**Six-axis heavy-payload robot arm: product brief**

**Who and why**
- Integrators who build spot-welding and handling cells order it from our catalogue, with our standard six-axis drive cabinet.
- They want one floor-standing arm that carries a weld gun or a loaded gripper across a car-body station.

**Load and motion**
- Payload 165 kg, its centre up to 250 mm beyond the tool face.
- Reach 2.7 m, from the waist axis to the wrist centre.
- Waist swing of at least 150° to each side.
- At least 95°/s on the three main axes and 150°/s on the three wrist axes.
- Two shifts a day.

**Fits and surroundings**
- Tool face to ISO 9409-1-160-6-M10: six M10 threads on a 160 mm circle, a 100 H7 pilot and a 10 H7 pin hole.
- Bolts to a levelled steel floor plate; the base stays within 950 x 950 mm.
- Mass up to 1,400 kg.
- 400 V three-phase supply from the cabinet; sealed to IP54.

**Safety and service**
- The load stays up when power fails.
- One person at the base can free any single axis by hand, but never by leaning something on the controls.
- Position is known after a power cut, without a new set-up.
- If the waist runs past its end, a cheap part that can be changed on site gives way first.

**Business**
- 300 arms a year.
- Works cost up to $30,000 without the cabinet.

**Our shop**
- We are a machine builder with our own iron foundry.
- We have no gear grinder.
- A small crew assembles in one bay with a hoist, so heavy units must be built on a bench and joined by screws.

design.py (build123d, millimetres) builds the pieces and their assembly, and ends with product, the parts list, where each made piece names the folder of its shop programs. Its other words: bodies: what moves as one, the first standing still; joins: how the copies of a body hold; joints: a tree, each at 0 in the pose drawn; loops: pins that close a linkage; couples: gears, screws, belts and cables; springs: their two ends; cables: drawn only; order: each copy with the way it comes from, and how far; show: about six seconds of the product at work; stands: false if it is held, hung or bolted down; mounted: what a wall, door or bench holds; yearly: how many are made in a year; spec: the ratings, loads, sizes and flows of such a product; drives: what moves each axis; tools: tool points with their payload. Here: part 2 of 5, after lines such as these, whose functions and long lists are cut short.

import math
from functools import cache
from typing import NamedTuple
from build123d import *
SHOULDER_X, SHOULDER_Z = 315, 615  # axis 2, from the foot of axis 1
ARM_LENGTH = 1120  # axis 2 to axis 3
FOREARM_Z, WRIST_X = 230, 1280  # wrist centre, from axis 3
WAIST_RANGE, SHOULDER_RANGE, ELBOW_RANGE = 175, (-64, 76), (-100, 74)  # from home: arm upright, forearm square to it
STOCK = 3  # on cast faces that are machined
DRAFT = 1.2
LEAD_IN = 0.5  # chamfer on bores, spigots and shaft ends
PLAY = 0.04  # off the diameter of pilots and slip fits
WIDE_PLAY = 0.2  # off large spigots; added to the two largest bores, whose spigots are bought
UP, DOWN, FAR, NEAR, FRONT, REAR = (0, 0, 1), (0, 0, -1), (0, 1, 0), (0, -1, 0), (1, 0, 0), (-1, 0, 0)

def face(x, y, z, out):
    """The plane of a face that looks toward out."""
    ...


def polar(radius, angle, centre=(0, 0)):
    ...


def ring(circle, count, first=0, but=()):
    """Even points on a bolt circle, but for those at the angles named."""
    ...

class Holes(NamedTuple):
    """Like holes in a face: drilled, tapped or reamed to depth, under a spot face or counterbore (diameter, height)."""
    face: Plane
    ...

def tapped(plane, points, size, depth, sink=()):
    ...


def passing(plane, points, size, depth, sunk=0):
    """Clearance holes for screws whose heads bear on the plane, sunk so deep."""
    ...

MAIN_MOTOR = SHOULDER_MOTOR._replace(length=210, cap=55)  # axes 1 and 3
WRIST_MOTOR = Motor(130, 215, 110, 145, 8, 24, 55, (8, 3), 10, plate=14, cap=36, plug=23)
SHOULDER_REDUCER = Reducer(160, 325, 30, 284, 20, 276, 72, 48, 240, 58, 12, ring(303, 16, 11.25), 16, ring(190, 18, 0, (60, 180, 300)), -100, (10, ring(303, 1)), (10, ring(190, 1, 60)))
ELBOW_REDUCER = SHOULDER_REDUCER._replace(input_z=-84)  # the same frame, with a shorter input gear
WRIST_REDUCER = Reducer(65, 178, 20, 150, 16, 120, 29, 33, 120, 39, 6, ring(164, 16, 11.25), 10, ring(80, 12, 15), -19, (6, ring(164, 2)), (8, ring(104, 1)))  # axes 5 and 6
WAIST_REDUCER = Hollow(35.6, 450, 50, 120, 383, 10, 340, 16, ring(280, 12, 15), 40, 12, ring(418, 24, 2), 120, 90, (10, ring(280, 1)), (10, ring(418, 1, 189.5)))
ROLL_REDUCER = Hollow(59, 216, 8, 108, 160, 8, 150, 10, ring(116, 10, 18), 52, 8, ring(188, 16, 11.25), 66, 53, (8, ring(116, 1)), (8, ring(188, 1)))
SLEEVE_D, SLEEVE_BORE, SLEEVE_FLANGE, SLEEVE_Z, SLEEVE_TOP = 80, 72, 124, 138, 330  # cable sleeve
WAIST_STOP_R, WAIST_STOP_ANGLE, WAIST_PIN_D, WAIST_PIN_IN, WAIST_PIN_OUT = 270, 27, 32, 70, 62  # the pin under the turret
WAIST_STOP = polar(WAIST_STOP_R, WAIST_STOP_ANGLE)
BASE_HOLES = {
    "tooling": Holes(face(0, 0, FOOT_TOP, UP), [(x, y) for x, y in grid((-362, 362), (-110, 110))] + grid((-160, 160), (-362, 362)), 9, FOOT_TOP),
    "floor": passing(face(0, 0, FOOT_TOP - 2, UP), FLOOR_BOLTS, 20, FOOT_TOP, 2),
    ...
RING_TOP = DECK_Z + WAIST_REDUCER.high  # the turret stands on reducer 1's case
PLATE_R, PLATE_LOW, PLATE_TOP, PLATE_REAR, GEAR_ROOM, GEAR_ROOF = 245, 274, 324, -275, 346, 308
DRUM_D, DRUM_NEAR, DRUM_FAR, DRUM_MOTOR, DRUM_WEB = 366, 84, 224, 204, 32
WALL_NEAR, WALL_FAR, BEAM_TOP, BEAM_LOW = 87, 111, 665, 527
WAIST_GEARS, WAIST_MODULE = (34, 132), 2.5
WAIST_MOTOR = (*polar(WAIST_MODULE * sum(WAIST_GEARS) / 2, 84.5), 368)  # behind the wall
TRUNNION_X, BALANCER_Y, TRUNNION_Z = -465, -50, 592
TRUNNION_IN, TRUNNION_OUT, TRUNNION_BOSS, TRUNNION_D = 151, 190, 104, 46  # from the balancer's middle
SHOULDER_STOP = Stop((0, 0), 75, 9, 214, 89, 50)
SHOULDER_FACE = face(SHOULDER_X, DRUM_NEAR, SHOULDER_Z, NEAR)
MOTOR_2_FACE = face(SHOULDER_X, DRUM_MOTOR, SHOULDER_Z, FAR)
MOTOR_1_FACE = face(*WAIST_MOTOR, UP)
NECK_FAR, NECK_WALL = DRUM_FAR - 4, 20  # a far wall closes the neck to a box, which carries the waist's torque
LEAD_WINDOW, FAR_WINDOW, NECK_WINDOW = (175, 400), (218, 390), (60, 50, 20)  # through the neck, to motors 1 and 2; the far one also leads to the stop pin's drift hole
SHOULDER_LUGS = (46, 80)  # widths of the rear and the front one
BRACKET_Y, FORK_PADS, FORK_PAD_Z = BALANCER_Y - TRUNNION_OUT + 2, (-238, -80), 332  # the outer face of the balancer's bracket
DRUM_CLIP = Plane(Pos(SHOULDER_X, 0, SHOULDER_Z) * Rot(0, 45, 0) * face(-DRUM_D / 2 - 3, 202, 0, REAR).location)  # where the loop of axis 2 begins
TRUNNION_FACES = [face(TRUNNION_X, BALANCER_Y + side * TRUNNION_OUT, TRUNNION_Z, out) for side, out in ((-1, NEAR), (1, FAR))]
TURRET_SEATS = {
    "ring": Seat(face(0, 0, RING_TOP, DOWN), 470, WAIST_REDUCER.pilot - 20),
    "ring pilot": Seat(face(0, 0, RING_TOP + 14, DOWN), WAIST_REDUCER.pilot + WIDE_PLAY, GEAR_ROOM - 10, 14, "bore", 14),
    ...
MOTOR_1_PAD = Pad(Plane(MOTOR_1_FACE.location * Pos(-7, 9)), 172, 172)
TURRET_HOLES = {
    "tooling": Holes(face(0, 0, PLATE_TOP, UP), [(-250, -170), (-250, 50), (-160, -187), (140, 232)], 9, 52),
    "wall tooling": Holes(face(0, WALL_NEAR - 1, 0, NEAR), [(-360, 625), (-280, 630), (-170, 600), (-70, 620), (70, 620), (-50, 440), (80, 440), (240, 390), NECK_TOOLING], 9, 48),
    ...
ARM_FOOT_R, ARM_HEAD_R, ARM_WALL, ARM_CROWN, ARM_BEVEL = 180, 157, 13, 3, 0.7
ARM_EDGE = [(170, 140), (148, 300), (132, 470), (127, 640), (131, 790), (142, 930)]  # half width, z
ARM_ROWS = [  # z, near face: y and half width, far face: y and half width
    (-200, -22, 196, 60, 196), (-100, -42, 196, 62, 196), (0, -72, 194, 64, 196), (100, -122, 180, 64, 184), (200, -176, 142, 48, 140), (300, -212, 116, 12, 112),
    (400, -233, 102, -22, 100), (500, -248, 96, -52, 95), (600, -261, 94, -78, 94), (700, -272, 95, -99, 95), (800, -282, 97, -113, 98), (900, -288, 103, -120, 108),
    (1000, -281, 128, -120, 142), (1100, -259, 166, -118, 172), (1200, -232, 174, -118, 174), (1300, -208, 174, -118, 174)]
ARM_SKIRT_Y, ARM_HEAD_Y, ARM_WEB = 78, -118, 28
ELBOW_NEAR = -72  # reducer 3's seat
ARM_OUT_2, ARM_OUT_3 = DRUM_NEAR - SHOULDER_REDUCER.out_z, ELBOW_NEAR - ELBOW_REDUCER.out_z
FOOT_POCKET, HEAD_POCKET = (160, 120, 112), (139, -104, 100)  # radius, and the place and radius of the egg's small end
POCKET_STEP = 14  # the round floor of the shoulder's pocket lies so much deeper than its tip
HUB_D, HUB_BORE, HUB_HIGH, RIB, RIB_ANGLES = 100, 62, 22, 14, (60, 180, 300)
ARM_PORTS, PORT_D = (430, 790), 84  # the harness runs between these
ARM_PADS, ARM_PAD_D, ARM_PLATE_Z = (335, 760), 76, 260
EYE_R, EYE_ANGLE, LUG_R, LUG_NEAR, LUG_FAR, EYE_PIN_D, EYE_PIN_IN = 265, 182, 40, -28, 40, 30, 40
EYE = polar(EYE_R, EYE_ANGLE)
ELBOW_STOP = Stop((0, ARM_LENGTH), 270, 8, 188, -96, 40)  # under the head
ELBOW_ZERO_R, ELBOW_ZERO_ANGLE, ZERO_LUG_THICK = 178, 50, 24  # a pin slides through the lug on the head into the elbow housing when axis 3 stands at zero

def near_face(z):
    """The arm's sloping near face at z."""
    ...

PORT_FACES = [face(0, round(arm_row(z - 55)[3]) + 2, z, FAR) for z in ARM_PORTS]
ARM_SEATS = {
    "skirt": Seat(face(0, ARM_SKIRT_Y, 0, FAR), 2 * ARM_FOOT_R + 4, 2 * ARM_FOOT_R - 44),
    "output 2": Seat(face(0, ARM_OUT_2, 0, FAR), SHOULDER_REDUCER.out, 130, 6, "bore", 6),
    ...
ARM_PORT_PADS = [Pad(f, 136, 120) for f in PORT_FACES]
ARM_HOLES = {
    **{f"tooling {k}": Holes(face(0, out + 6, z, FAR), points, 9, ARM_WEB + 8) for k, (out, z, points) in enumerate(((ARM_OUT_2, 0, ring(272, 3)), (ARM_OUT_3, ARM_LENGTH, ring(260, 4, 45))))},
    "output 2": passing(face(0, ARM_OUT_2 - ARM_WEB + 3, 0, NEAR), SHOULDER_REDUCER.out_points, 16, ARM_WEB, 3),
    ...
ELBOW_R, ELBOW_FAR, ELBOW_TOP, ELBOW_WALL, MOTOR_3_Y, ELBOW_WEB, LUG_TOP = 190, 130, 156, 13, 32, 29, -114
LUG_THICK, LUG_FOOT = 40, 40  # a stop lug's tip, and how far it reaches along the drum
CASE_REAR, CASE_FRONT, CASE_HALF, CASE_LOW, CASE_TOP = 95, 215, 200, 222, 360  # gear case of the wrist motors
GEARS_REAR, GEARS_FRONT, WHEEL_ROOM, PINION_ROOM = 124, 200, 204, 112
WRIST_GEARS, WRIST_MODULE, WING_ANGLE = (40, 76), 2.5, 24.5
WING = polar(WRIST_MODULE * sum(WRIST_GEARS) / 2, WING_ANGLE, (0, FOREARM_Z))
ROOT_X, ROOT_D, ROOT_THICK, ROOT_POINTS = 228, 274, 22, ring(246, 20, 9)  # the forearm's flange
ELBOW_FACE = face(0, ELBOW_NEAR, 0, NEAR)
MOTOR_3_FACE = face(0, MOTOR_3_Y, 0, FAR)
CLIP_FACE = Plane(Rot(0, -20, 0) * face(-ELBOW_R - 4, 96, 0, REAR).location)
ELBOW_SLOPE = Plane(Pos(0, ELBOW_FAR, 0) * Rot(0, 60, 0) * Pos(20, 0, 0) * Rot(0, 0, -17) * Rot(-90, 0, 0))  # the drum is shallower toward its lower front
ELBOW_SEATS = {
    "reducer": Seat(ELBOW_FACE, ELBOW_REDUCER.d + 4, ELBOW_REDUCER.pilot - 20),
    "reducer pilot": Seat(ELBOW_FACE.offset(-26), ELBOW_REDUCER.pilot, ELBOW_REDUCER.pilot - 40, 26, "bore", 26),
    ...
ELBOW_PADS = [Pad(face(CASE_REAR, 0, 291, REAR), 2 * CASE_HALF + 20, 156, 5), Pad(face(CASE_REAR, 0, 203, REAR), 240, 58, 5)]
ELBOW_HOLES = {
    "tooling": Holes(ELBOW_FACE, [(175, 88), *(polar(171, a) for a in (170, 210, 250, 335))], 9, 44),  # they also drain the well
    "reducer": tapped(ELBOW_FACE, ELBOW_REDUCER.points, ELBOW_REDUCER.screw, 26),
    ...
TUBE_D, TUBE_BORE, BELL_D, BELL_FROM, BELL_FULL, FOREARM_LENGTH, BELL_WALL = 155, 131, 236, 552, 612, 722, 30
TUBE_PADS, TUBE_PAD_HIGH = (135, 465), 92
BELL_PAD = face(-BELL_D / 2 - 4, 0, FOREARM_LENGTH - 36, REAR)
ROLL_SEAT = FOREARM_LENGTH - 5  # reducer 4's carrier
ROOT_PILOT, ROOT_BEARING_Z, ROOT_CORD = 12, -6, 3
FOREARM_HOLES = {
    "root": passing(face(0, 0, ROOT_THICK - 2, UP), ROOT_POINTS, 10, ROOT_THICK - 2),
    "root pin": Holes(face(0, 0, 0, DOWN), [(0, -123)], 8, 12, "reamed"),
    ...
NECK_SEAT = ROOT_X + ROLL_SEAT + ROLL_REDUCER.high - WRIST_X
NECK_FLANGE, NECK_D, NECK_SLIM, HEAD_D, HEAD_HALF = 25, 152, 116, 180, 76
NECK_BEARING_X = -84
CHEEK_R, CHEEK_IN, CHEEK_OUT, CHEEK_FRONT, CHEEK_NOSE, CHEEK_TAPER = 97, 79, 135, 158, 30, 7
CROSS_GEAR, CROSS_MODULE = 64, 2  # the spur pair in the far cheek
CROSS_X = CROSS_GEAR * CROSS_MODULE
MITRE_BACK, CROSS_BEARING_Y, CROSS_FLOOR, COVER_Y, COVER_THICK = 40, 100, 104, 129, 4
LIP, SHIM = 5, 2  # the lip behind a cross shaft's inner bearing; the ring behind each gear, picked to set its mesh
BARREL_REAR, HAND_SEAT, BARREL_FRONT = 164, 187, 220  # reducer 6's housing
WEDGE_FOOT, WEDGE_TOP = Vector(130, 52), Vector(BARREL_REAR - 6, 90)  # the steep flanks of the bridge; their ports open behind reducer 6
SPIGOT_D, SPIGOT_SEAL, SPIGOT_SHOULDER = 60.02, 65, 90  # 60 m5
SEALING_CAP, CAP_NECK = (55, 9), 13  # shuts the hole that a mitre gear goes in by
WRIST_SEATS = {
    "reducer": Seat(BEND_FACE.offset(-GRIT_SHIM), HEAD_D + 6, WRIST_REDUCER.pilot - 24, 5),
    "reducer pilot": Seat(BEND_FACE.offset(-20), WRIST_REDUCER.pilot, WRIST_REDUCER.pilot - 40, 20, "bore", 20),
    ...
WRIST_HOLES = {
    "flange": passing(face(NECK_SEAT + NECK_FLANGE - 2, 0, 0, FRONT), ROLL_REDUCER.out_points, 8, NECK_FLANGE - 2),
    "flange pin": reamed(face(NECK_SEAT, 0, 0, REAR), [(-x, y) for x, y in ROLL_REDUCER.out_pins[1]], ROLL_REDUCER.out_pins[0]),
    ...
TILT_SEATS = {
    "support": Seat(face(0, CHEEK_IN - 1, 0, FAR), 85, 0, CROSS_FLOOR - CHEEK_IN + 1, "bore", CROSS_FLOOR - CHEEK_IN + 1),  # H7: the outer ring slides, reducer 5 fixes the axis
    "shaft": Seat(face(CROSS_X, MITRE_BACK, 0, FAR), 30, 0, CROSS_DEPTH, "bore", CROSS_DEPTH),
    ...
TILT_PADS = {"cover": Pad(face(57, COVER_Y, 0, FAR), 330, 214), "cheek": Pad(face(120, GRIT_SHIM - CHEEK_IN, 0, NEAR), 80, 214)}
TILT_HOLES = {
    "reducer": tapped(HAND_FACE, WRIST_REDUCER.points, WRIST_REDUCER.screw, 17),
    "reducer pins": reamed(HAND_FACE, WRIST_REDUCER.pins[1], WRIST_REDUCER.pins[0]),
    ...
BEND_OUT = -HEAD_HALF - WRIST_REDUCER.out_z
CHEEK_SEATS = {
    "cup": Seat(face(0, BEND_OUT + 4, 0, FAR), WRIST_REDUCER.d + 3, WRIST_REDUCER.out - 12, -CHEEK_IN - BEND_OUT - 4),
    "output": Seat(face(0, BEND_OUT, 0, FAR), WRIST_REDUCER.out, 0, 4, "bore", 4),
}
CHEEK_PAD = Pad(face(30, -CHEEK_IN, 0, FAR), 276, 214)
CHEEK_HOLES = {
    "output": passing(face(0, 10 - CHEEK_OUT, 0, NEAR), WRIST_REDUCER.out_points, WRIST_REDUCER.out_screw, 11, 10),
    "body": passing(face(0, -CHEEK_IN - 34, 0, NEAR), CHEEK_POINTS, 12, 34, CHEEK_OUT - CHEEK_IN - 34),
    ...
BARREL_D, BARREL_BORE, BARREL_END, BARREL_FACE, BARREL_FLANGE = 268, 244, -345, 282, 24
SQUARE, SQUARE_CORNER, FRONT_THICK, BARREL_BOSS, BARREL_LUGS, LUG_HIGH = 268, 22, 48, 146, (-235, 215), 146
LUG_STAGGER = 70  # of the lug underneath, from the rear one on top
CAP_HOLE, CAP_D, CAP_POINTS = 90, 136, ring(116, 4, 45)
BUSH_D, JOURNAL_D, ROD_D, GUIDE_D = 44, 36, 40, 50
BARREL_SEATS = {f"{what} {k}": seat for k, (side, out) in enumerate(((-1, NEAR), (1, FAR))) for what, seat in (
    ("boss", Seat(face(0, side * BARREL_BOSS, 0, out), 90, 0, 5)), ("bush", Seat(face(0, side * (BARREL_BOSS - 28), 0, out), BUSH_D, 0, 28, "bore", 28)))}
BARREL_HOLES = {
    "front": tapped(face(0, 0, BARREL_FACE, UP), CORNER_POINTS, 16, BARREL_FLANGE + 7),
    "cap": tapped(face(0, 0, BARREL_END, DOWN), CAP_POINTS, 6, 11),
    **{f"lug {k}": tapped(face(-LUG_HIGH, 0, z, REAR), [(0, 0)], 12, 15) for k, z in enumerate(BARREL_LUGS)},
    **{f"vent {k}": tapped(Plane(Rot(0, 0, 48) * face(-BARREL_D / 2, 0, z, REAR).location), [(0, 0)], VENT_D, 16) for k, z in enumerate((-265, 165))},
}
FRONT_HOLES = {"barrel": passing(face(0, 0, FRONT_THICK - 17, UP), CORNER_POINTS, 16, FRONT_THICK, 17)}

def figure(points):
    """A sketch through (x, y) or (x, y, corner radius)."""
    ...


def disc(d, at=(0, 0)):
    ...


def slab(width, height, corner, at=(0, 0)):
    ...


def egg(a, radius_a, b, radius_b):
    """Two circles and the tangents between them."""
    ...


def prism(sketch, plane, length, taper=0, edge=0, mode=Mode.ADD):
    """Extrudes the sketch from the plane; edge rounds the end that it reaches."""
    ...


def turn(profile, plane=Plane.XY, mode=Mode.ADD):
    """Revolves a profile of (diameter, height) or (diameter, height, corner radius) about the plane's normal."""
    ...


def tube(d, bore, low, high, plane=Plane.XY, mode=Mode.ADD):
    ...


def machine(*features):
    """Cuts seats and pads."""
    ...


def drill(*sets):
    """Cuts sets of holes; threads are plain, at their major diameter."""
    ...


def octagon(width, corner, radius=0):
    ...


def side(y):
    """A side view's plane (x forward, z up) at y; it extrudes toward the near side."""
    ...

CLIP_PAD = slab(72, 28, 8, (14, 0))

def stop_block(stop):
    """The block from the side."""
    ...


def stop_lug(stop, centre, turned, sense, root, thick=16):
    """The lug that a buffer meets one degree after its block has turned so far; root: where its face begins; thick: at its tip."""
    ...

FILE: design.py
@cache
def turret_casting():
    shoulder, trunnion, (motor_x, motor_y, motor_z) = (SHOULDER_X, SHOULDER_Z), (TRUNNION_X, TRUNNION_Z), WAIST_MOTOR
    near, boss = BALANCER_Y - TRUNNION_OUT, TRUNNION_BOSS / 2
    knee = [(*polar(boss - 4, 228, trunnion),), (-312, 372, 90), (PLATE_REAR - 4, PLATE_LOW, 24)]
    with BuildPart() as part:
        # plate, with the lobe of motor 1 and the foot of the neck
        with BuildSketch() as plan:
            Circle(PLATE_R)
            add(figure([(PLATE_REAR, near + 4), (48, near + 4), (0, 0), (0, 200), (-150, 193), (PLATE_REAR, 125, 20)]))
            add(slab(200, 200, 30, (motor_x, motor_y)))
            add(figure([(90, 60), (236, 60), (216, DRUM_FAR - 2, 14), (90, 260)]))
        prism(plan.sketch, face(0, 0, PLATE_LOW, UP), PLATE_TOP - PLATE_LOW, edge=5)
        tube(460, 0, RING_TOP - STOCK, PLATE_LOW + 1)
        prism(disc(2 * WAIST_PIN_D, WAIST_STOP), face(0, 0, PLATE_LOW, UP), WAIST_PIN_IN + 12, edge=5)
        prism(slab(180, 180, 24), MOTOR_1_FACE.offset(-48), 47)
        prism(slab(162, 160, 11, (-3, 4)), MOTOR_1_FACE.offset(-2), 2 + STOCK)
        # the balancer's bracket, with two pads for a transport bracket
        prism(figure([*knee, (92, PLATE_LOW), (66, PLATE_TOP - 2, 20), polar(boss - 4, 62, trunnion)]), side(BALANCER_Y - TRUNNION_IN), TRUNNION_OUT - TRUNNION_IN - 2, edge=5)
        for x in FORK_PADS:
            prism(slab(22, 70, 10, (x, FORK_PAD_Z)), side(BRACKET_Y + 4), 14, edge=5)
        # far wall: a beam from the drum to the second trunnion, on a strut
        with BuildPart() as wall:
            prism(figure([*knee, (200, PLATE_LOW), (200, BEAM_TOP), (-250, BEAM_TOP, 300), polar(boss - 4, 100, trunnion)]), side(150), 70)
            prism(figure([(TRUNNION_X - 60, 103), (-110, WALL_NEAR), (210, WALL_NEAR), (210, WALL_FAR), (-110, WALL_FAR), (TRUNNION_X - 60, 133)]), face(0, 0, PLATE_TOP - 20, UP), 400, mode=Mode.INTERSECT)
            prism(figure([(-208, PLATE_TOP - 4), (-70, PLATE_TOP - 4), (-70, 352, 6), (12, 352, 15), (12, 386, 15), (-84, 386, 6), (-84, BEAM_LOW, 24), (-215, BEAM_LOW, 40), (-240, 420, 60)]), side(150), 70, mode=Mode.SUBTRACT)
        add(wall.part)
        for f in TRUNNION_FACES:
            turn([(0, TRUNNION_IN - TRUNNION_OUT), (TRUNNION_BOSS, TRUNNION_IN - TRUNNION_OUT, 4), (TRUNNION_BOSS, STOCK), (0, STOCK)], f)
        # neck and drum
        with BuildPart() as neck:
            prism(figure([(122, PLATE_LOW), (218, PLATE_LOW, 30), polar(DRUM_D / 2 - 2, -46, shoulder), shoulder, (122, SHOULDER_Z - 20)]), side(NECK_FAR), NECK_FAR - WALL_NEAR + 1)
            fillet(neck.faces().sort_by(Axis.Y)[-1].edges(), 6)
            prism(figure([(142, PLATE_TOP + 2, 8), (238, PLATE_TOP + 2, 8), (390, 486), (142, 560)]), side(NECK_FAR - NECK_WALL), NECK_FAR - NECK_WALL - WALL_FAR, mode=Mode.SUBTRACT)
        add(neck.part)
        deep = DRUM_NEAR - DRUM_FAR
        turn([(0, STOCK), (DRUM_D, STOCK), (DRUM_D, deep, 12), (0, deep)], SHOULDER_FACE)
        turn([(0, STOCK), (290, STOCK, 6), (300, DRUM_FAR - DRUM_MOTOR + 2), (0, DRUM_FAR - DRUM_MOTOR + 2)], MOTOR_2_FACE, Mode.SUBTRACT)
        prism(CLIP_PAD, DRUM_CLIP.offset(-10), 10)
        with BuildPart() as lugs:  # they overhang the arm's skirt, and leave the way to motor 1 free
            for limit, sense, wide in zip(SHOULDER_RANGE, (1, -1), SHOULDER_LUGS):
                prism(stop_lug(SHOULDER_STOP, shoulder, -limit, sense, 162), side(SHOULDER_STOP.y - 23 + wide), wide)
            tube(DRUM_D + 10, 0, 0, 30, SHOULDER_FACE, Mode.SUBTRACT)
        add(lugs.part)
        # cored rooms: reducer 2, the waist gears, the harness
        room, web = SHOULDER_REDUCER.pilot - 2 * STOCK, DRUM_NEAR - DRUM_MOTOR + DRUM_WEB
        turn([(0, 9), (room, 9), (room, -22), (room + 8, -27), (room + 8, -34), (room + 34, -44), (room + 34, web, 14), (MAIN_MOTOR.pilot - 8, web), (MAIN_MOTOR.pilot - 8, deep), (0, deep)], SHOULDER_FACE, Mode.SUBTRACT)
        turn([(0, RING_TOP - 9), (WAIST_REDUCER.pilot - 8, RING_TOP - 9), (WAIST_REDUCER.pilot - 8, RING_TOP + 10), (GEAR_ROOM, RING_TOP + 10), (GEAR_ROOM, GEAR_ROOF, 3), (SLEEVE_D + 6, GEAR_ROOF), (SLEEVE_D + 6, PLATE_TOP + 9), (0, PLATE_TOP + 9)], mode=Mode.SUBTRACT)
        turn([(0, RING_TOP + 11 - motor_z), (MAIN_MOTOR.pilot - 8, RING_TOP + 11 - motor_z, 3), (MAIN_MOTOR.pilot - 8, 9), (0, 9)], MOTOR_1_FACE, Mode.SUBTRACT)
        prism(slab(*NECK_WINDOW, LEAD_WINDOW), side(WALL_FAR + 2), 34, mode=Mode.SUBTRACT)
        prism(slab(*NECK_WINDOW, FAR_WINDOW), side(NECK_FAR + 2), NECK_WALL + 4, mode=Mode.SUBTRACT)
    return part.part


@cache
def make_turret():
    with BuildPart() as part:
        add(turret_casting())
        machine(*TURRET_SEATS.values(), MOTOR_1_PAD)
        drill(*TURRET_HOLES.values())
    return part.part


def arm_section(row, wall=0):
    """Crowned near and far faces between bevels; the side faces are cut by the arm's outline."""
    z, near, near_half, far, far_half = row
    near, far, mid = near + wall * 1.05, far - wall * 1.05, (near + far) / 2
    near_half, far_half = near_half - wall / 2, far_half - wall / 2
    tip = near_half + ARM_BEVEL * (mid - near)
    with BuildSketch(Plane.XY.offset(z)) as section:
        with BuildLine():
            ThreePointArc((-near_half, near + ARM_CROWN), (0, near), (near_half, near + ARM_CROWN))
            Polyline((near_half, near + ARM_CROWN), (tip, mid), (far_half, far - ARM_CROWN))
            ThreePointArc((far_half, far - ARM_CROWN), (0, far), (-far_half, far - ARM_CROWN))
            Polyline((-far_half, far - ARM_CROWN), (-tip, mid), (-near_half, near + ARM_CROWN))
        make_face()
        fillet([v for v in section.vertices() if abs(v.X) < tip - 1], 22 - wall)
    return section.sketch


def arm_outline(wall=0):
    foot, head = ARM_FOOT_R - wall, ARM_HEAD_R - wall
    with BuildSketch() as outline:
        with BuildLine():
            for way in (1, -1):
                Spline((way * foot, 0), *[(way * (x - wall), z) for x, z in ARM_EDGE], (way * head, ARM_LENGTH), tangents=((0, 1), (0, 1)))
            ThreePointArc((foot, 0), (0, -foot), (-foot, 0))
            ThreePointArc((head, ARM_LENGTH), (0, ARM_LENGTH + head), (-head, ARM_LENGTH))
        make_face()
    return outline.sketch


def arm_pockets(more=0):
    """The egg-shaped pocket at each end, over the reducer's screws: sketch and floor."""
    return [(egg((0, z), big + more, (0, z + far), small + more), out - ARM_WEB + more) for (big, far, small), z, out in ((FOOT_POCKET, 0, ARM_OUT_2), (HEAD_POCKET, ARM_LENGTH, ARM_OUT_3))]


@cache
def arm_room():
    """The hollow between the pockets, with the two ports that carry its core."""
    with BuildPart() as room:
        loft([arm_section(row, ARM_WALL) for row in ARM_ROWS[3:-2]])
        prism(arm_outline(ARM_WALL), side(100), 420, mode=Mode.INTERSECT)
        prism(slab(400, 780, 10, (0, 580)), side(100), 420, mode=Mode.INTERSECT)
        for sketch, _ in arm_pockets(ARM_WALL):
            prism(sketch, side(100), 420, mode=Mode.SUBTRACT)
        for f in PORT_FACES:
            prism(slab(150, 130, 20), f.offset(-24), 60, mode=Mode.SUBTRACT)
            prism(disc(PORT_D), f.offset(-70), 80)
    return room.part


@cache
def arm_casting():
    with BuildPart() as part:
        loft([arm_section(row) for row in ARM_ROWS])
        prism(disc(2 * ARM_FOOT_R + 4), side(ARM_SKIRT_Y + STOCK), 40)
        prism(disc(2 * ARM_HEAD_R + 4, (0, ARM_LENGTH)), side(ARM_HEAD_Y + STOCK), 30)
        prism(arm_outline(), side(100), 420, mode=Mode.INTERSECT)
        # lug of the balancer's eye, blocks of the buffers, lug of the zero pin, port lands, pads
        with BuildPart() as lug:
            prism(egg(polar(120, EYE_ANGLE), 95, EYE, LUG_R), side(LUG_FAR - 2), LUG_FAR - LUG_NEAR - 4)
            fillet(lug.edges().filter_by(Axis.Y, reverse=True), 6)
            prism(disc(46, EYE), side(LUG_NEAR + 6), 6 + STOCK)
        add(lug.part)
        prism(stop_block(SHOULDER_STOP), side(SHOULDER_STOP.y + 27), 82)
        prism(stop_block(ELBOW_STOP), side(ELBOW_NEAR - 5), 52)
        gusset = [(ARM_HEAD_R - 12, -13), (ELBOW_ZERO_R + 18, -6, 8), (ELBOW_ZERO_R + 16, 6, 14), (ARM_HEAD_R - 12, 38)]
        prism(figure([(*polar(r, ELBOW_ZERO_ANGLE + a, (0, ARM_LENGTH)), *corner) for r, a, *corner in gusset]), side(ARM_HEAD_Y - 1), ZERO_LUG_THICK, edge=3)
        for f in PORT_FACES:
            prism(slab(124, 108, 18), f.offset(-46), 46 + STOCK)
        for z in ARM_PADS:
            turn([(0, -6), (ARM_PAD_D + 18, -6), (ARM_PAD_D - 6, 4), (0, 6)], near_face(z))
        prism(slab(76, 22, 10), near_face(ARM_PLATE_Z).offset(-5), 10, edge=2)
        (foot, foot_floor), head = arm_pockets()
        for sketch, floor in ((foot, foot_floor - POCKET_STEP), (disc(2 * FOOT_POCKET[0] - 14), foot_floor), head):
            with BuildPart() as pocket:
                prism(sketch, side(floor), 260)
                fillet(pocket.faces().sort_by(Axis.Y)[-1].edges(), 6)
            add(pocket.part, mode=Mode.SUBTRACT)
        # hub and three ribs in the shoulder pocket, one rib in each pocket's tip
        floor = face(0, ARM_OUT_2 - ARM_WEB, 0, NEAR)
        for angle in RIB_ANGLES:
            prism(slab(128, RIB, 2, (104, 0)).rotate(Axis.Z, angle), floor.offset(-2), HUB_HIGH - 4, edge=1.9)
        turn([(HUB_BORE - 4, -2), (HUB_D + 4, -2), (HUB_D, HUB_HIGH, 5), (HUB_BORE, HUB_HIGH, 5)], floor)
        for (big, far, small), z, out, way in ((FOOT_POCKET, 0, ARM_OUT_2, 1), (HEAD_POCKET, ARM_LENGTH, ARM_OUT_3, -1)):
            y, tip = out - ARM_WEB, z + far + way * (small + 2)
            prism(figure([(y + 2, tip), (y + 2, z + way * big), (y - 90, tip)]), face(-RIB / 2, 0, 0, FRONT), RIB)
        # recesses round the reducers
        for r, d, out, z in ((SHOULDER_REDUCER, SHOULDER_REDUCER.d + 7, ARM_OUT_2, 0), (ELBOW_REDUCER, ELBOW_REDUCER.pilot + 6, ARM_OUT_3, ARM_LENGTH)):
            turn([(0, STOCK), (r.out - 2 * STOCK, STOCK), (r.out - 2 * STOCK, 6), (d, 6, 3), (d + 2, 70), (0, 70)], face(0, out, z, FAR), Mode.SUBTRACT)
            turn([(0, -4), (120, -4), (150, STOCK + 1), (0, STOCK + 1)], face(0, out, z, FAR), Mode.SUBTRACT)
        add(arm_room(), mode=Mode.SUBTRACT)
    return part.part


@cache
def make_lower_arm():
    with BuildPart() as part:
        add(arm_casting())
        machine(*ARM_SEATS.values(), *ARM_PORT_PADS)
        drill(*ARM_HOLES.values())
    return part.part


def elbow_outline(wall=0):
    """The drum from the side: round below, flat under motor 6, rising in front to the forearm's flange."""
    r, top = ELBOW_R - wall, ELBOW_TOP - wall
    with BuildSketch() as outline:
        with BuildLine():
            arc = ThreePointArc((-math.sqrt(r * r - top * top), top), (0, -r), polar(r, -10))
            Polyline(arc @ 1, (CASE_FRONT - wall, 125 - wall), *([(CASE_REAR + 10, 105 - wall), (CASE_REAR - 30, top)] if wall else [(CASE_FRONT, 205), (CASE_REAR + 10, 205), (CASE_REAR + 10, top)]), arc @ 0)
        make_face()
        fillet(outline.vertices().sort_by_distance((-100, top, 0))[0], 40)
    return outline.sketch


def elbow_lugs():
    return [stop_lug(ELBOW_STOP, (0, 0), limit, sense, 163, LUG_THICK) for limit, sense in zip(ELBOW_RANGE, (-1, 1))]


@cache
def elbow_casting():
    with BuildPart() as part:
        with BuildPart() as drum:
            prism(elbow_outline(), side(ELBOW_FAR), ELBOW_FAR - ELBOW_NEAR)
            split(bisect_by=ELBOW_SLOPE, keep=Keep.BOTTOM)
            fillet([e for e in drum.edges().filter_by(Axis.Y, reverse=True) if e.center().Z < ELBOW_TOP + 1], 6)
        add(drum.part)
        # gear case: two wings, the wheels' round and the flange's boss
        wings = [(-CASE_HALF, CASE_LOW, 10), (-90, CASE_LOW - 26), (90, CASE_LOW - 26), (CASE_HALF, CASE_LOW, 10), (CASE_HALF, CASE_TOP - 3, 10), (0, CASE_TOP + 2), (-CASE_HALF, CASE_TOP - 3, 10)]
        prism(figure(wings), face(CASE_REAR - STOCK, 0, 0, FRONT), CASE_FRONT - CASE_REAR + STOCK, edge=7)
        prism(figure([(-70, 150), (70, 150), (70, 178), (100, 210), (-100, 210), (-70, 178)]), face(CASE_REAR + 1, 0, 0, FRONT), 26)
        prism(figure([(-68, 175), (68, 175), (68, 180), (96, 210), (-96, 210), (-68, 180)]), face(CASE_REAR - STOCK, 0, 0, FRONT), 6)
        turn([(0, GEARS_REAR - 10), (206, GEARS_REAR - 10), (WHEEL_ROOM + 24, GEARS_REAR), (WHEEL_ROOM + 24, GEARS_FRONT - 14, 8), (ROOT_D, GEARS_FRONT, 6), (ROOT_D, ROOT_X + STOCK), (0, ROOT_X + STOCK)], face(0, 0, FOREARM_Z, FRONT))
        for way, out in ((-1, NEAR), (1, FAR)):
            for x in (133, 180):
                prism(slab(20, 76, 9), face(x, way * (CASE_HALF - 2), WING[1], out), 8, edge=4)  # pads for a user's valve block
        turn([(0, -32), (ELBOW_REDUCER.d - 4, -32), (ELBOW_REDUCER.d + 2, STOCK), (0, STOCK)], ELBOW_FACE)
        prism(disc(22, polar(ELBOW_ZERO_R, ELBOW_ZERO_ANGLE)), side(ELBOW_NEAR + 4), ELBOW_NEAR + 4 - LUG_TOP, edge=2)
        prism(CLIP_PAD, CLIP_FACE.offset(-10), 10)
        for lug in elbow_lugs():
            prism(lug, side(ELBOW_NEAR + LUG_FOOT), ELBOW_NEAR + LUG_FOOT - LUG_TOP)
        # far side: a well round the tower that carries motor 3
        with BuildPart() as well:
            prism(elbow_outline(ELBOW_WALL), side(ELBOW_FAR + 2), ELBOW_FAR + 2 - ELBOW_NEAR - 36, edge=6)
            turn([(0, -80), (ELBOW_REDUCER.pilot + 30, -80), (ELBOW_REDUCER.pilot + 26, STOCK, 10), (0, STOCK)], MOTOR_3_FACE, Mode.SUBTRACT)
            prism(slab(170, 80, 4, (15, ELBOW_TOP - 16)), side(MOTOR_3_Y - 8), 80, mode=Mode.SUBTRACT)
        add(well.part, mode=Mode.SUBTRACT)
        room, web = ELBOW_REDUCER.pilot - 2 * STOCK, ELBOW_NEAR - MOTOR_3_Y + ELBOW_WEB
        turn([(0, 9), (room, 9), (room, -22), (room + 8, -27), (room + 8, web, 4), (MAIN_MOTOR.pilot - 8, web), (MAIN_MOTOR.pilot - 8, web - 40), (0, web - 40)], ELBOW_FACE, Mode.SUBTRACT)
        # room of the wrist gears
        turn([(0, CASE_REAR - 9), (WRIST_MOTOR.pilot - 8, CASE_REAR - 9), (WRIST_MOTOR.pilot - 8, GEARS_REAR), (WHEEL_ROOM + 2, GEARS_REAR, 3), (WHEEL_ROOM + 2, GEARS_FRONT - 4), (WHEEL_ROOM - 8, GEARS_FRONT), (WHEEL_ROOM - 8, ROOT_X + 9), (0, ROOT_X + 9)],
             face(0, 0, FOREARM_Z, FRONT), Mode.SUBTRACT)
        for way in (-1, 1):
            turn([(0, CASE_REAR - 9), (WRIST_MOTOR.pilot - 8, CASE_REAR - 9), (WRIST_MOTOR.pilot - 8, GEARS_REAR), (PINION_ROOM, GEARS_REAR), (PINION_ROOM, GEARS_FRONT - 2, 5), (0, GEARS_FRONT - 2)], face(0, way * WING[0], WING[1], FRONT), Mode.SUBTRACT)
    return part.part


@cache
def make_elbow_housing():
    with BuildPart() as part:
        add(elbow_casting())
        machine(*ELBOW_SEATS.values(), *ELBOW_PADS)
        drill(*ELBOW_HOLES.values())
    return part.part


@cache
def forearm_casting():
    rear, front = -ROOT_PILOT - STOCK, FOREARM_LENGTH + STOCK
    with BuildPart() as part:
        turn([(88, rear), (WHEEL_ROOM + 2 * STOCK, rear + 1), (WHEEL_ROOM + 2 * STOCK, -STOCK - 0.8), (ROOT_D + 2 * STOCK, -STOCK), (ROOT_D + 2 * STOCK, ROOT_THICK - 1, 3), (TUBE_D + 36, ROOT_THICK, 10), (TUBE_D, ROOT_THICK + 36, 40), (TUBE_D, BELL_FROM, 30), (BELL_D, BELL_FULL - 12, 36),
              (BELL_D, front), (84, front + 1.6), (84, FOREARM_LENGTH - BELL_WALL, 4), (BELL_D - 28, FOREARM_LENGTH - BELL_WALL, 10), (BELL_D - 28, BELL_FULL - 6, 24), (TUBE_BORE, BELL_FROM + 6, 40), (TUBE_BORE, ROOT_THICK + 14, 10), (88, ROOT_THICK - 2, 4)])
        for z in TUBE_PADS:
            prism(slab(44, 56, 12), face(0, TUBE_BORE / 2 + 3, z, FAR), TUBE_PAD_HIGH - TUBE_BORE / 2 - 3, 6, 3)
        prism(slab(30, 28, 8), BELL_PAD.offset(-8), 8, 8)
    return part.part


FOREARM_CUTS = {  # turned away: (diameter, z) from the outside of the stock inward
    "root outside": [(WHEEL_ROOM - 2, -ROOT_PILOT), (WHEEL_ROOM - WIDE_PLAY, 1 - ROOT_PILOT), (WHEEL_ROOM - WIDE_PLAY, 0), (ROOT_D - 2, 0), (ROOT_D, 1), (ROOT_D, ROOT_THICK + 1)],
    "root inside": [(101, -ROOT_PILOT), (100, 0.5 - ROOT_PILOT), (100, ROOT_BEARING_Z + 18)],
    "front inside": [(ROLL_REDUCER.carrier + 1, FOREARM_LENGTH), (ROLL_REDUCER.carrier, FOREARM_LENGTH - 0.5), (ROLL_REDUCER.carrier, ROLL_SEAT)],
}
FOREARM_BACK = (226, ROOT_THICK - 2, 3)  # the face under the screw heads
FOREARM_SEAL = (WHEEL_ROOM - 1.6 * ROOT_CORD, -ROOT_PILOT / 2 - 2, 4)  # O-ring 199x3
FOREARM_GROOVE = (103.5, ROOT_BEARING_Z - 3.15, 3.15)  # DIN 472, 100


def turn_away(outside=(), inside=()):
    """Cuts the stock beyond a turned end; both profiles start at the end face."""
    end, way = (outside or inside)[0][1], math.copysign(9, (outside or inside)[0][1] - (outside or inside)[-1][1])
    turn([(0, end), (500, end), (500, end + way), (0, end + way)], mode=Mode.SUBTRACT)
    for profile, beyond in ((outside, 500), (inside, 0)):
        if profile:
            turn([*profile, (beyond, profile[-1][1]), (beyond, end)], mode=Mode.SUBTRACT)


@cache
def make_forearm():
    with BuildPart() as part:
        add(forearm_casting())
        turn_away(FOREARM_CUTS["root outside"], FOREARM_CUTS["root inside"])
        turn_away(inside=FOREARM_CUTS["front inside"])
        tube(ROOT_D + 9, FOREARM_BACK[0], FOREARM_BACK[1], sum(FOREARM_BACK[1:]), mode=Mode.SUBTRACT)
        tube(ROOT_D, FOREARM_SEAL[0], FOREARM_SEAL[1], sum(FOREARM_SEAL[1:]), mode=Mode.SUBTRACT)
        tube(FOREARM_GROOVE[0], 0, FOREARM_GROOVE[1], sum(FOREARM_GROOVE[1:]), mode=Mode.SUBTRACT)
        drill(*FOREARM_HOLES.values())
    return part.part


NECK_AXIS = face(0, 0, 0, FRONT)
NECK_CUTS = {  # (diameter, x)
    "outside": [(ROLL_REDUCER.d - 2, NECK_SEAT), (ROLL_REDUCER.d, NECK_SEAT + 1), (ROLL_REDUCER.d, NECK_SEAT + NECK_FLANGE + 1)],
    "inside": [(ROLL_REDUCER.pilot + 1, NECK_SEAT), (ROLL_REDUCER.pilot, NECK_SEAT + 0.5), (ROLL_REDUCER.pilot, NECK_SEAT + 10), (120, NECK_SEAT + 10)],
    "bearings": [(93, NECK_BEARING_X - 54), (93, NECK_BEARING_X - 48), (90, NECK_BEARING_X - 46), (90, NECK_BEARING_X), (85, NECK_BEARING_X), (85, -50)],
}
NECK_BACK = (172, NECK_SEAT + NECK_FLANGE - 2, 3)
NECK_GROOVE = (93.5, NECK_BEARING_X - 43.15, 3.15)  # DIN 472, 90
CROSS_GROOVE = (31.4, CROSS_BEARING_Y, 1.3)  # DIN 472, 30


@cache
def wrist_casting():
    flange = NECK_SEAT + NECK_FLANGE
    with BuildPart() as part:
        turn([(0, NECK_SEAT - STOCK), (ROLL_REDUCER.d + 2 * STOCK, NECK_SEAT - STOCK), (ROLL_REDUCER.d + 2 * STOCK, flange - 1), (NECK_D, flange, 8), (NECK_D, -165, 60), (NECK_SLIM, -112, 60), (NECK_SLIM, -40), (0, -40)], NECK_AXIS)
        turn([(0, -HEAD_HALF - STOCK), (HEAD_D, -HEAD_HALF - STOCK), (HEAD_D, HEAD_HALF - 3, 14), (SPIGOT_SEAL + 20, HEAD_HALF - 1), (SPIGOT_SEAL + 18, HEAD_HALF + STOCK), (SPIGOT_SEAL + 2 * STOCK, HEAD_HALF + STOCK), (SPIGOT_SEAL + 2 * STOCK, CROSS_FLOOR + STOCK), (0, CROSS_FLOOR + STOCK + 1)], face(0, 0, 0, FAR))
        # rooms of the mitre gears and their shafts
        room = WRIST_REDUCER.pilot - 2 * STOCK
        turn([(0, -HEAD_HALF - 9), (room, -HEAD_HALF - 9), (room, HEAD_HALF - 20, 14), (60, HEAD_HALF - 20, 6), (52, MITRE_BACK - LIP, 4), (0, MITRE_BACK - LIP)], face(0, 0, 0, FAR), Mode.SUBTRACT)
        turn([(0, NECK_SEAT - 9), (ROLL_REDUCER.pilot - 8, NECK_SEAT - 9), (ROLL_REDUCER.pilot - 8, NECK_SEAT + 7), (124, NECK_SEAT + 7), (122, -168, 30), (96, NECK_BEARING_X - 52), (80, NECK_BEARING_X - 46), (80, -40), (0, -40)], NECK_AXIS, Mode.SUBTRACT)
    return part.part

@cache
def make_wrist_housing():
    with BuildPart() as part:
        add(wrist_casting())
        turn([(0, NECK_SEAT), (0, NECK_SEAT - 9), (300, NECK_SEAT - 9), (300, NECK_CUTS["outside"][-1][1]), *NECK_CUTS["outside"][::-1]], NECK_AXIS, Mode.SUBTRACT)
        for profile in (NECK_CUTS["inside"], NECK_CUTS["bearings"]):
            turn([*profile, (0, profile[-1][1]), (0, profile[0][1])], NECK_AXIS, Mode.SUBTRACT)
        tube(ROLL_REDUCER.d + 9, NECK_BACK[0], NECK_BACK[1], sum(NECK_BACK[1:]), NECK_AXIS, Mode.SUBTRACT)
        tube(NECK_GROOVE[0], 0, NECK_GROOVE[1], sum(NECK_GROOVE[1:]), NECK_AXIS, Mode.SUBTRACT)
        machine(*WRIST_SEATS.values())
        tube(CROSS_GROOVE[0], 0, CROSS_GROOVE[1], sum(CROSS_GROOVE[1:]), face(0, 0, 0, FAR), Mode.SUBTRACT)
        drill(*WRIST_HOLES.values())
    return part.part


def far_cheek_outline(less=0):
    return egg((0, 0), CHEEK_R - 3 - less, (CROSS_X, 0), 84 - less)


@cache
def tilt_casting():
    # the bridge is a wedge, so that it clears the neck at both ends of the bend
    wedge = [(93, 14, 6), (105, 38, 20), (WEDGE_FOOT.X, WEDGE_FOOT.Y, 30), (WEDGE_TOP.X, WEDGE_TOP.Y), (BARREL_REAR + 4, WEDGE_TOP.Y)]
    with BuildPart() as part:
        prism(figure(wedge + [(x, -z, *r) for x, z, *r in wedge[::-1]]), side(CHEEK_IN + 2), 2 * CHEEK_IN)
        prism(figure([(94, -20), (100, -74, 10), (BARREL_REAR - 5, -78, 6), (BARREL_REAR - 5, 78, 6), (100, 74, 10), (94, 20)]), side(-CHEEK_IN + 27), 27 + STOCK)
        prism(far_cheek_outline(), side(COVER_Y + STOCK), COVER_Y + STOCK - CHEEK_IN, edge=5)
        outside = 2 * CHEEK_R
        grooves = [(outside - deep, x + along) for x in (189, 205) for deep, along in ((0, 0), (4, 2), (4, 4), (0, 6))]
        turn([(0, BARREL_REAR - 3), (outside, BARREL_REAR - 3, 5), *grooves, (outside, BARREL_FRONT + STOCK), (0, BARREL_FRONT + STOCK)], NECK_AXIS)
        # rooms of the spur pair, the mitre gears and reducer 6
        prism(egg((0, 0), 70, (CROSS_X, 0), 69), side(COVER_Y + 9), COVER_Y + 9 - CROSS_FLOOR, mode=Mode.SUBTRACT)
        prism(disc(78), side(COVER_Y), COVER_Y - CHEEK_IN + 9, mode=Mode.SUBTRACT)
        prism(disc(58, (CROSS_X, 0)), side(MITRE_BACK - LIP), MITRE_BACK - LIP + CHEEK_IN - CAP_NECK, mode=Mode.SUBTRACT)
        prism(disc(SEALING_CAP[0] - 2 * STOCK, (CROSS_X, 0)), side(0), CHEEK_IN + 9, mode=Mode.SUBTRACT)
        turn([(0, CROSS_X + 1), (57, CROSS_X + 1), (60, 148), (126, 155), (126, 166), (WRIST_REDUCER.pilot - 8, 172), (WRIST_REDUCER.pilot - 8, HAND_SEAT + STOCK), (WRIST_REDUCER.d - 6, HAND_SEAT + STOCK), (WRIST_REDUCER.d - 4, BARREL_FRONT + 9), (0, BARREL_FRONT + 9)], NECK_AXIS, Mode.SUBTRACT)
    return part.part


@cache
def make_tilt_body():
    with BuildPart() as part:
        add(tilt_casting())
        machine(*TILT_SEATS.values(), *TILT_PADS.values())
        tube(CROSS_GROOVE[0], 0, CROSS_GROOVE[1], sum(CROSS_GROOVE[1:]), face(CROSS_X, 0, 0, FAR), Mode.SUBTRACT)
        drill(*TILT_HOLES.values())
    return part.part


@cache
def cheek_casting():
    with BuildPart() as part:
        with BuildSketch() as outline:
            with BuildLine():
                arc = ThreePointArc(*[polar(CHEEK_R + 1, angle) for angle in (90 - CHEEK_TAPER, 180, CHEEK_TAPER - 90)])
                half = (CHEEK_R + 1) / math.cos(math.radians(CHEEK_TAPER)) - CHEEK_FRONT * math.tan(math.radians(CHEEK_TAPER))
                Polyline(arc @ 1, (CHEEK_FRONT, -half), (CHEEK_FRONT, half), arc @ 0)
            make_face()
        prism(outline.sketch, side(-CHEEK_IN + STOCK), CHEEK_OUT - CHEEK_IN + STOCK, DRAFT)
        fillet(part.faces().sort_by(Axis.Y)[0].edges().sort_by(Axis.X)[-1], CHEEK_NOSE)
        fillet([e for e in part.edges() if abs(e.center().Z) > half - 4 and e.center().Y < -CHEEK_IN - 9 and (e.center().X > 9 or e.center().Y < 1 - CHEEK_OUT)] + [part.faces().sort_by(Axis.Y)[0].edges().sort_by(Axis.X)[0]], 5)
        turn([(0, STOCK), (WRIST_REDUCER.out - 2 * STOCK, STOCK), (WRIST_REDUCER.out - 2 * STOCK + 1, 4 + STOCK), (WRIST_REDUCER.d - 4, 4 + STOCK, 4), (WRIST_REDUCER.d - 2, 49), (0, 49)], face(0, BEND_OUT, 0, FAR), Mode.SUBTRACT)  # cup over reducer 5
    return part.part


@cache
def make_cheek():
    with BuildPart() as part:
        add(cheek_casting())
        machine(CHEEK_PAD, *CHEEK_SEATS.values())
        drill(*CHEEK_HOLES.values())
    return part.part


@cache
def barrel_casting():
    with BuildPart() as part:
        turn([(0, BARREL_END - STOCK - 1.6), (CAP_D + 10, BARREL_END - STOCK), (CAP_D + 16, BARREL_END + 1), (BARREL_D, BARREL_END + 4, 24), (BARREL_D, BARREL_FACE - 2), (0, BARREL_FACE - 2)])
        prism(octagon(SQUARE + 2, SQUARE_CORNER, 8), face(0, 0, BARREL_FACE + STOCK, DOWN), BARREL_FLANGE + STOCK, edge=4)
        for way, out in ((-1, NEAR), (1, FAR)):
            turn([(0, -22), (92, -22), (78, STOCK), (0, STOCK + 1)], face(0, way * BARREL_BOSS, 0, out))
        for z in BARREL_LUGS:
            for way, out in ((-1, REAR), (1, FRONT))[:2 if z < 0 else 1]:
                prism(slab(50, 64, 14), face(way * (BARREL_BORE / 2 + 2), 0, z if way < 0 else z + LUG_STAGGER, out), LUG_HIGH - BARREL_BORE / 2 - 2, 8, 3)  # lifting lugs
        turn([(0, BARREL_END - 9), (CAP_HOLE, BARREL_END - 9), (CAP_HOLE, BARREL_END + 18), (BARREL_BORE, BARREL_END + 18, 12), (BARREL_BORE, BARREL_FACE - 16), (BARREL_BORE - 4, BARREL_FACE - 12), (BARREL_BORE - 4, BARREL_FACE + 9), (0, BARREL_FACE + 9)], mode=Mode.SUBTRACT)
    return part.part


BARREL_PILOT = [(BARREL_BORE + 3, BARREL_FACE), (BARREL_BORE + 2, BARREL_FACE - 0.5), (BARREL_BORE + 2, BARREL_FACE - 18)]


@cache
def make_barrel():
    with BuildPart() as part:
        add(barrel_casting())
        turn_away(inside=BARREL_PILOT)
        tube(CAP_D + 30, 0, BARREL_END - 9, BARREL_END, mode=Mode.SUBTRACT)
        machine(*BARREL_SEATS.values())
        drill(*BARREL_HOLES.values())
    return part.part


# three nested springs (outside diameter, wire, coils) of 51CrV4, hardened, shot-peened and preset, with ground ends, on stepped seats
SPRINGS = [(234, 21, 10), (184, 17, 13), (143, 13, 16)]
SEAT_STEP, SPRING_PRELOAD = 6, 378  # 43 N/mm in all: 16.2 kN upright, 26.6 kN and 770 MPa at full lean; greased, the middle one left-handed, they guide each other in the barrel
SPRING_SEATS = [(d - 2 * wire - 3, -SEAT_STEP * (k + 2)) for k, (d, wire, _) in enumerate(SPRINGS)]
FRONT_OUTSIDE = [p for k, (d, z) in reversed(list(enumerate(SPRING_SEATS))) for p in ((d - 2, z), (d, z + 1), (d, z + SEAT_STEP))] + [(BARREL_BORE, -SEAT_STEP), (BARREL_BORE + 2 - WIDE_PLAY, 1 - SEAT_STEP), (BARREL_BORE + 2 - WIDE_PLAY, 0), (380, 0)]
FRONT_INSIDE = [(GUIDE_D + 1, SPRING_SEATS[-1][1]), (GUIDE_D, SPRING_SEATS[-1][1] + 0.5), (GUIDE_D, FRONT_THICK + 1)]


@cache
def front_plate_casting():
    with BuildPart() as part:
        prism(octagon(SQUARE + 2, SQUARE_CORNER, 8), face(0, 0, -STOCK, UP), FRONT_THICK + STOCK, DRAFT, 7)
        turn([(0, 0), (BARREL_BORE + 10, 0), (BARREL_BORE + 8, -SEAT_STEP - STOCK), *[p for d, z in SPRING_SEATS for p in ((d + 8, z + SEAT_STEP - STOCK), (d + 6, z - STOCK))], (0, SPRING_SEATS[-1][1] - STOCK)])
        tube(GUIDE_D - 8, 0, -50, FRONT_THICK + 9, mode=Mode.SUBTRACT)
    return part.part


@cache
def make_front_plate():
    with BuildPart() as part:
        add(front_plate_casting())
        turn_away(FRONT_OUTSIDE, FRONT_INSIDE)
        drill(*FRONT_HOLES.values())
    return part.part


class Keyway(NamedTuple):
    """A pocket for a DIN 6885 key on the +x side of a shaft, or a slot through the wall of a tube."""
    d: float
    z: float
    width: float
    length: float
    depth: float


class Round(NamedTuple):
    """Steps (diameter, length) from z = 0, outside and inside; grooves (diameter, z, width); threads (size, from, to)."""
    outside: list
    inside: list = ()
    grooves: list = ()
    bore_grooves: list = ()
    threads: list = ()
    keyways: list = ()
    holes: list = ()
    teeth: tuple = ()  # module, count
    broached: tuple = ()  # keyway in the bore: width, reach from the axis
    nose: float = LEAD_IN  # chamfer on the outside at z = 0

    @property
    def length(self):
        return sum(length for _, length in self.outside)

    @property
    def tooth_span(self):
        k = max(range(len(self.outside)), key=lambda k: self.outside[k][0])
        return sum(length for _, length in self.outside[:k]), sum(length for _, length in self.outside[:k + 1])


def stepped(steps, sense, nose=LEAD_IN):
    """The profile (diameter, z) of steps, with a lead-in on each edge that stands out; sense: 1 outside, -1 inside."""
    points, z = [], 0
    for k, (d, length) in enumerate(steps):
        broken = d - sense * 2 * LEAD_IN
        proud = lambda other: not 0 <= other < len(steps) or sense * (broken - steps[other][0]) > 0.4
        lead = LEAD_IN if k else nose
        points += [(d - sense * 2 * lead, z), (d, z + lead)] if proud(k - 1) else [(d, z)]
        z += length
        points += [(d, z - LEAD_IN), (broken, z)] if proud(k + 1) else [(d, z)]
    return points


BACKLASH, PRESSURE_ANGLE = 0.12, 20  # spur teeth are hobbed and case-hardened, then run in as pairs; their flanks are not ground


def tip(module, count):
    return module * (count + 2)


def tooth_flank(module, count, backlash=BACKLASH):
    """Radius and half angle of an involute tooth at its root, middle and tip."""
    pitch, alpha = module * count / 2, math.radians(PRESSURE_ANGLE)
    involute = lambda a: math.tan(a) - a
    half = lambda r: (math.pi * module / 2 - backlash) / (2 * pitch) + involute(alpha) - involute(math.acos(min(pitch * math.cos(alpha) / r, 1)))
    return [(r, math.degrees(half(r))) for r in (pitch - 1.25 * module, pitch, pitch + module)]


def toothed(module, count):
    """The outline of a spur gear, with a tooth on +x."""
    flank, step = tooth_flank(module, count), 360 / count
    with BuildLine() as tooth:
        rise = ThreePointArc(*[polar(r, -a) for r, a in flank])
        fall = ThreePointArc(*[polar(r, a) for r, a in flank[::-1]])
        Line(rise @ 1, fall @ 0)
        Line(fall @ 1, polar(flank[0][0], step - flank[0][1]))
    with BuildSketch() as outline:
        make_face([edge.rotate(Axis.Z, k * step) for k in range(count) for edge in tooth.edges()])
    return outline.sketch


def turned(r):
    """Blank, grooves, teeth, keyways and holes of a round piece."""
    with BuildPart() as part:
        turn(stepped(r.outside, 1, r.nose) + (stepped(r.inside, -1)[::-1] if r.inside else [(0, r.length), (0, 0)]))
        for d, z, width in r.grooves:
            tube(d + 30, d, z, z + width, mode=Mode.SUBTRACT)
        for d, z, width in r.bore_grooves:
            tube(d, 0, z, z + width, mode=Mode.SUBTRACT)
        if r.teeth:
            prism(toothed(*r.teeth), Plane.XY.offset(-1), r.length + 2, mode=Mode.INTERSECT)
        if r.broached:
            cut_keyway(*r.broached, -1, r.length + 1)
        for k in r.keyways:
            cut_pocket(k)
        drill(*r.holes)
    return part.part


def key_outline(length, width):
    with BuildSketch() as outline:
        SlotOverall(length, width, rotation=90)
    return outline.sketch


def cut_pocket(k):
    prism(key_outline(k.length, k.width), face(k.d / 2 - k.depth, 0, k.z, FRONT), k.depth + 1, mode=Mode.SUBTRACT)


def cut_keyway(width, reach, low, high):
    prism(figure([(0, -width / 2), (reach, -width / 2), (reach, width / 2), (0, width / 2)]), Plane.XY.offset(low), high - low, mode=Mode.SUBTRACT)


def end_hole(z, out, size, depth):
    return tapped(face(0, 0, z, out), [(0, 0)], size, depth)


def cross_hole(d, z, size):
    return Holes(face(d / 2, 0, z, FRONT), [(0, 0)], size, d + 1)  # for a tommy bar


# waist
WAIST_WHEEL_Z, WAIST_WHEEL_POINTS = RING_TOP + 16, ring(128, 6)
SLEEVE = Round([(SLEEVE_FLANGE - WIDE_PLAY, 8), (SLEEVE_D, SLEEVE_TOP - SLEEVE_Z - 8)], [(SLEEVE_BORE, SLEEVE_TOP - SLEEVE_Z)], holes=[passing(face(0, 0, 8, UP), BASE_HOLES["sleeve"].points, 6, 8)])
WAIST_WHEEL = Round([(tip(WAIST_MODULE, WAIST_GEARS[1]), 18)], [(100, 18)], teeth=(WAIST_MODULE, WAIST_GEARS[1]), holes=[passing(face(0, 0, 9, UP), WAIST_WHEEL_POINTS, 8, 9, 9), Holes(face(0, 0, 18, UP), ring(240, 4, 45), 9, 19)])
WAIST_PINION = Round([(56, 57), (tip(WAIST_MODULE, WAIST_GEARS[0]), 20)], [(35, 60), (48, 17)], teeth=(WAIST_MODULE, WAIST_GEARS[0]), broached=(10, 20.8))
# The pin is left at 30 HRC: in a crash it is meant to bend first, and is then changed; it can't yet be shown to stop the stretched arm
WAIST_PIN = Round([(WAIST_PIN_D + 0.06, WAIST_PIN_IN + WAIST_PIN_OUT)], nose=1)

# gear case: each pinion starts at its motor shaft's shoulder; x of the shafts' ends, from axis 3
PINION_TIP, WHEEL_TIP = (tip(WRIST_MODULE, count) for count in WRIST_GEARS)
SHAFTS_REAR = CASE_REAR + WRIST_MOTOR.collar
ROLL_PLUG_X, BEND_PLUG_X, FLANGE_PLUG_X, PLUG_IN, END_FLOAT = 935, 900, 860, 30, 1.5  # shoulders of the stubs that plug into the tubes, and the gap left there
ROLL_SHAFT_X, BEND_SHAFT_X, FLANGE_SHAFT_X = (146.5, ROLL_PLUG_X - END_FLOAT), (122, BEND_PLUG_X - END_FLOAT), (SHAFTS_REAR, FLANGE_PLUG_X - END_FLOAT)
# A sealed bearing in the front of each tube carries the next one and shuts the gap between them; axis 6 then whirls at over twice its top speed
BEND_STEADY_X, FLANGE_STEADY_X, ROLL_MOUTH = 858, 815, 61.98  # 62 N6
BEND_STEADY_SEAT = (49.98, BEND_SHAFT_X[1] - BEND_STEADY_X + 2)  # 50 g6: the inner ring slides
BEND_MOUTH, FLANGE_STEADY_SEAT = 41.98, (29.98, 10)  # 42 N6 and 30 g6: the outer ring is pressed in on the bench, and the inner ring slides
FLANGE_STEP_X = FLANGE_STEADY_X - 2
BEND_SEAT, BEND_RECESS = 23, (70, 1)  # the bend shaft's length in its wheel, whose face is recessed for the end of the roll shaft
ROOT_BEARING_X = ROOT_X + ROOT_BEARING_Z
BEND_PINION = Round([(42, 24), (PINION_TIP, 22), (42, 4)], [(24, 50)], teeth=(WRIST_MODULE, WRIST_GEARS[0]), broached=(8, 15.3))
ROLL_PINION = Round([(42, 52), (PINION_TIP, 22)], [(24, 50), (38, 24)], teeth=(WRIST_MODULE, WRIST_GEARS[0]), broached=(8, 15.3))
BEND_WHEEL = Round([(70.02, 20), (78, 5), (WHEEL_TIP, 20)], [(48, 44), BEND_RECESS], teeth=(WRIST_MODULE, WRIST_GEARS[1]), broached=(8, 26.3))
ROLL_WHEEL = Round([(WHEEL_TIP, 20), (78, 48)], [(65, 68)], teeth=(WRIST_MODULE, WRIST_GEARS[1]), broached=(8, 34.8))
ROLL_LONG, BEND_LONG, FLANGE_LONG = (b - a for a, b in (ROLL_SHAFT_X, BEND_SHAFT_X, FLANGE_SHAFT_X))
ROLL_SHAFT = Round([(65, 93.5), (70, ROLL_LONG - 93.5)], [(56, BEND_STEADY_X - ROLL_SHAFT_X[0]), (ROLL_MOUTH, ROLL_SHAFT_X[1] - BEND_STEADY_X)], [(62, 4.85, 2.65)],
                   keyways=[Keyway(65, 32.5, 8, 20, 3), Keyway(70, ROLL_LONG - 8, 8, 40, 8)])
BEND_SHAFT = Round([(48.05, BEND_SEAT), (50, BEND_LONG - BEND_SEAT - BEND_STEADY_SEAT[1]), BEND_STEADY_SEAT], [(36, FLANGE_STEADY_X - BEND_SHAFT_X[0]), (BEND_MOUTH, BEND_SHAFT_X[1] - FLANGE_STEADY_X)],  # pressed in under the teeth, clear of the wheel's journal
                   keyways=[Keyway(48, 12, 8, 20, 3), Keyway(50, BEND_LONG - 8, 8, 40, 8)])
FLANGE_SHAFT = Round([(32, FLANGE_STEP_X - SHAFTS_REAR), FLANGE_STEADY_SEAT, (28, FLANGE_SHAFT_X[1] - FLANGE_STEP_X - FLANGE_STEADY_SEAT[1])], [(24, 52), (18, FLANGE_LONG - 84), (19, 32)],
                     keyways=[Keyway(32, 20, 8, 56, 8), Keyway(32, FLANGE_LONG - 10, 6, 38, 8)], holes=[tapped(face(-16, 0, 11, REAR), [(0, 0)], 6, 7)])

# wrist: the two input shafts plug into the forearm's tubes
MITRE_MODULE, MITRE_THINNING, BIG_MITRE, SMALL_MITRE, BIG_PINION_BACK = 2.5, 0.08, 32, 20, 70
STUB_D, STUB_LONG = 17, 21.5
TIGHT = 0.05  # P9 pockets, for the keys that lie under open slots
BEND_INPUT_X, FLANGE_INPUT_X = (x - PLUG_IN - WRIST_X for x in (BEND_PLUG_X, FLANGE_PLUG_X))
NOSE_X, NOSE_D = 3 - MITRE_BACK, 45
BEND_INPUT = Round([(42 - WIDE_PLAY, PLUG_IN), (49, NECK_BEARING_X - 46 - BEND_INPUT_X - PLUG_IN), (50, 46), (58, -BIG_PINION_BACK - NECK_BEARING_X), (NOSE_D, BIG_PINION_BACK + NOSE_X)], [(22, NOSE_X - 17 - BEND_INPUT_X), (30, 17)],
                   [(47, NECK_BEARING_X - 42.15 - BEND_INPUT_X, 2.15), (43.8, -42 - BEND_INPUT_X, 1.6)], [(31.4, -MITRE_BACK - BEND_INPUT_X, 1.3)],
                   keyways=[Keyway(42, 16, 8 - TIGHT, 20, 3), Keyway(NOSE_D, -56 - BEND_INPUT_X, 8, 20, 3)], nose=2)
FLANGE_INPUT_LONG = STUB_LONG - MITRE_BACK - FLANGE_INPUT_X
FLANGE_INPUT = Round([(19 - PLAY, PLUG_IN), (20, FLANGE_INPUT_LONG - PLUG_IN - STUB_LONG - 14), (STUB_D, 14), (STUB_D - PLAY, STUB_LONG)],
                     keyways=[Keyway(19, 15, 6 - TIGHT, 22, 3.5), Keyway(STUB_D, FLANGE_INPUT_LONG - 11, 5, 16, 3)], holes=[end_hole(FLANGE_INPUT_LONG, UP, 6, 13)], nose=2)
CROSS_MIDDLE = CROSS_BEARING_Y - MITRE_BACK - 14
CROSS_LONG = CROSS_MIDDLE + 2 * (STUB_LONG + 7)
CROSS_END = [(STUB_D - PLAY, STUB_LONG), (STUB_D, 7)]  # seats of a gear and a bearing
CROSS_SHAFT = Round([*CROSS_END, (20, CROSS_MIDDLE), *CROSS_END[::-1]], keyways=[Keyway(STUB_D, z, 5, 16, 3) for z in (11, CROSS_LONG - 11)], holes=[end_hole(0, DOWN, 6, 13), end_hole(CROSS_LONG, UP, 6, 13)])
CROSS_WHEEL = Round([(28, 4), (tip(CROSS_MODULE, CROSS_GEAR), 16)], [(STUB_D, 20)], teeth=(CROSS_MODULE, CROSS_GEAR), broached=(5, 10.8))
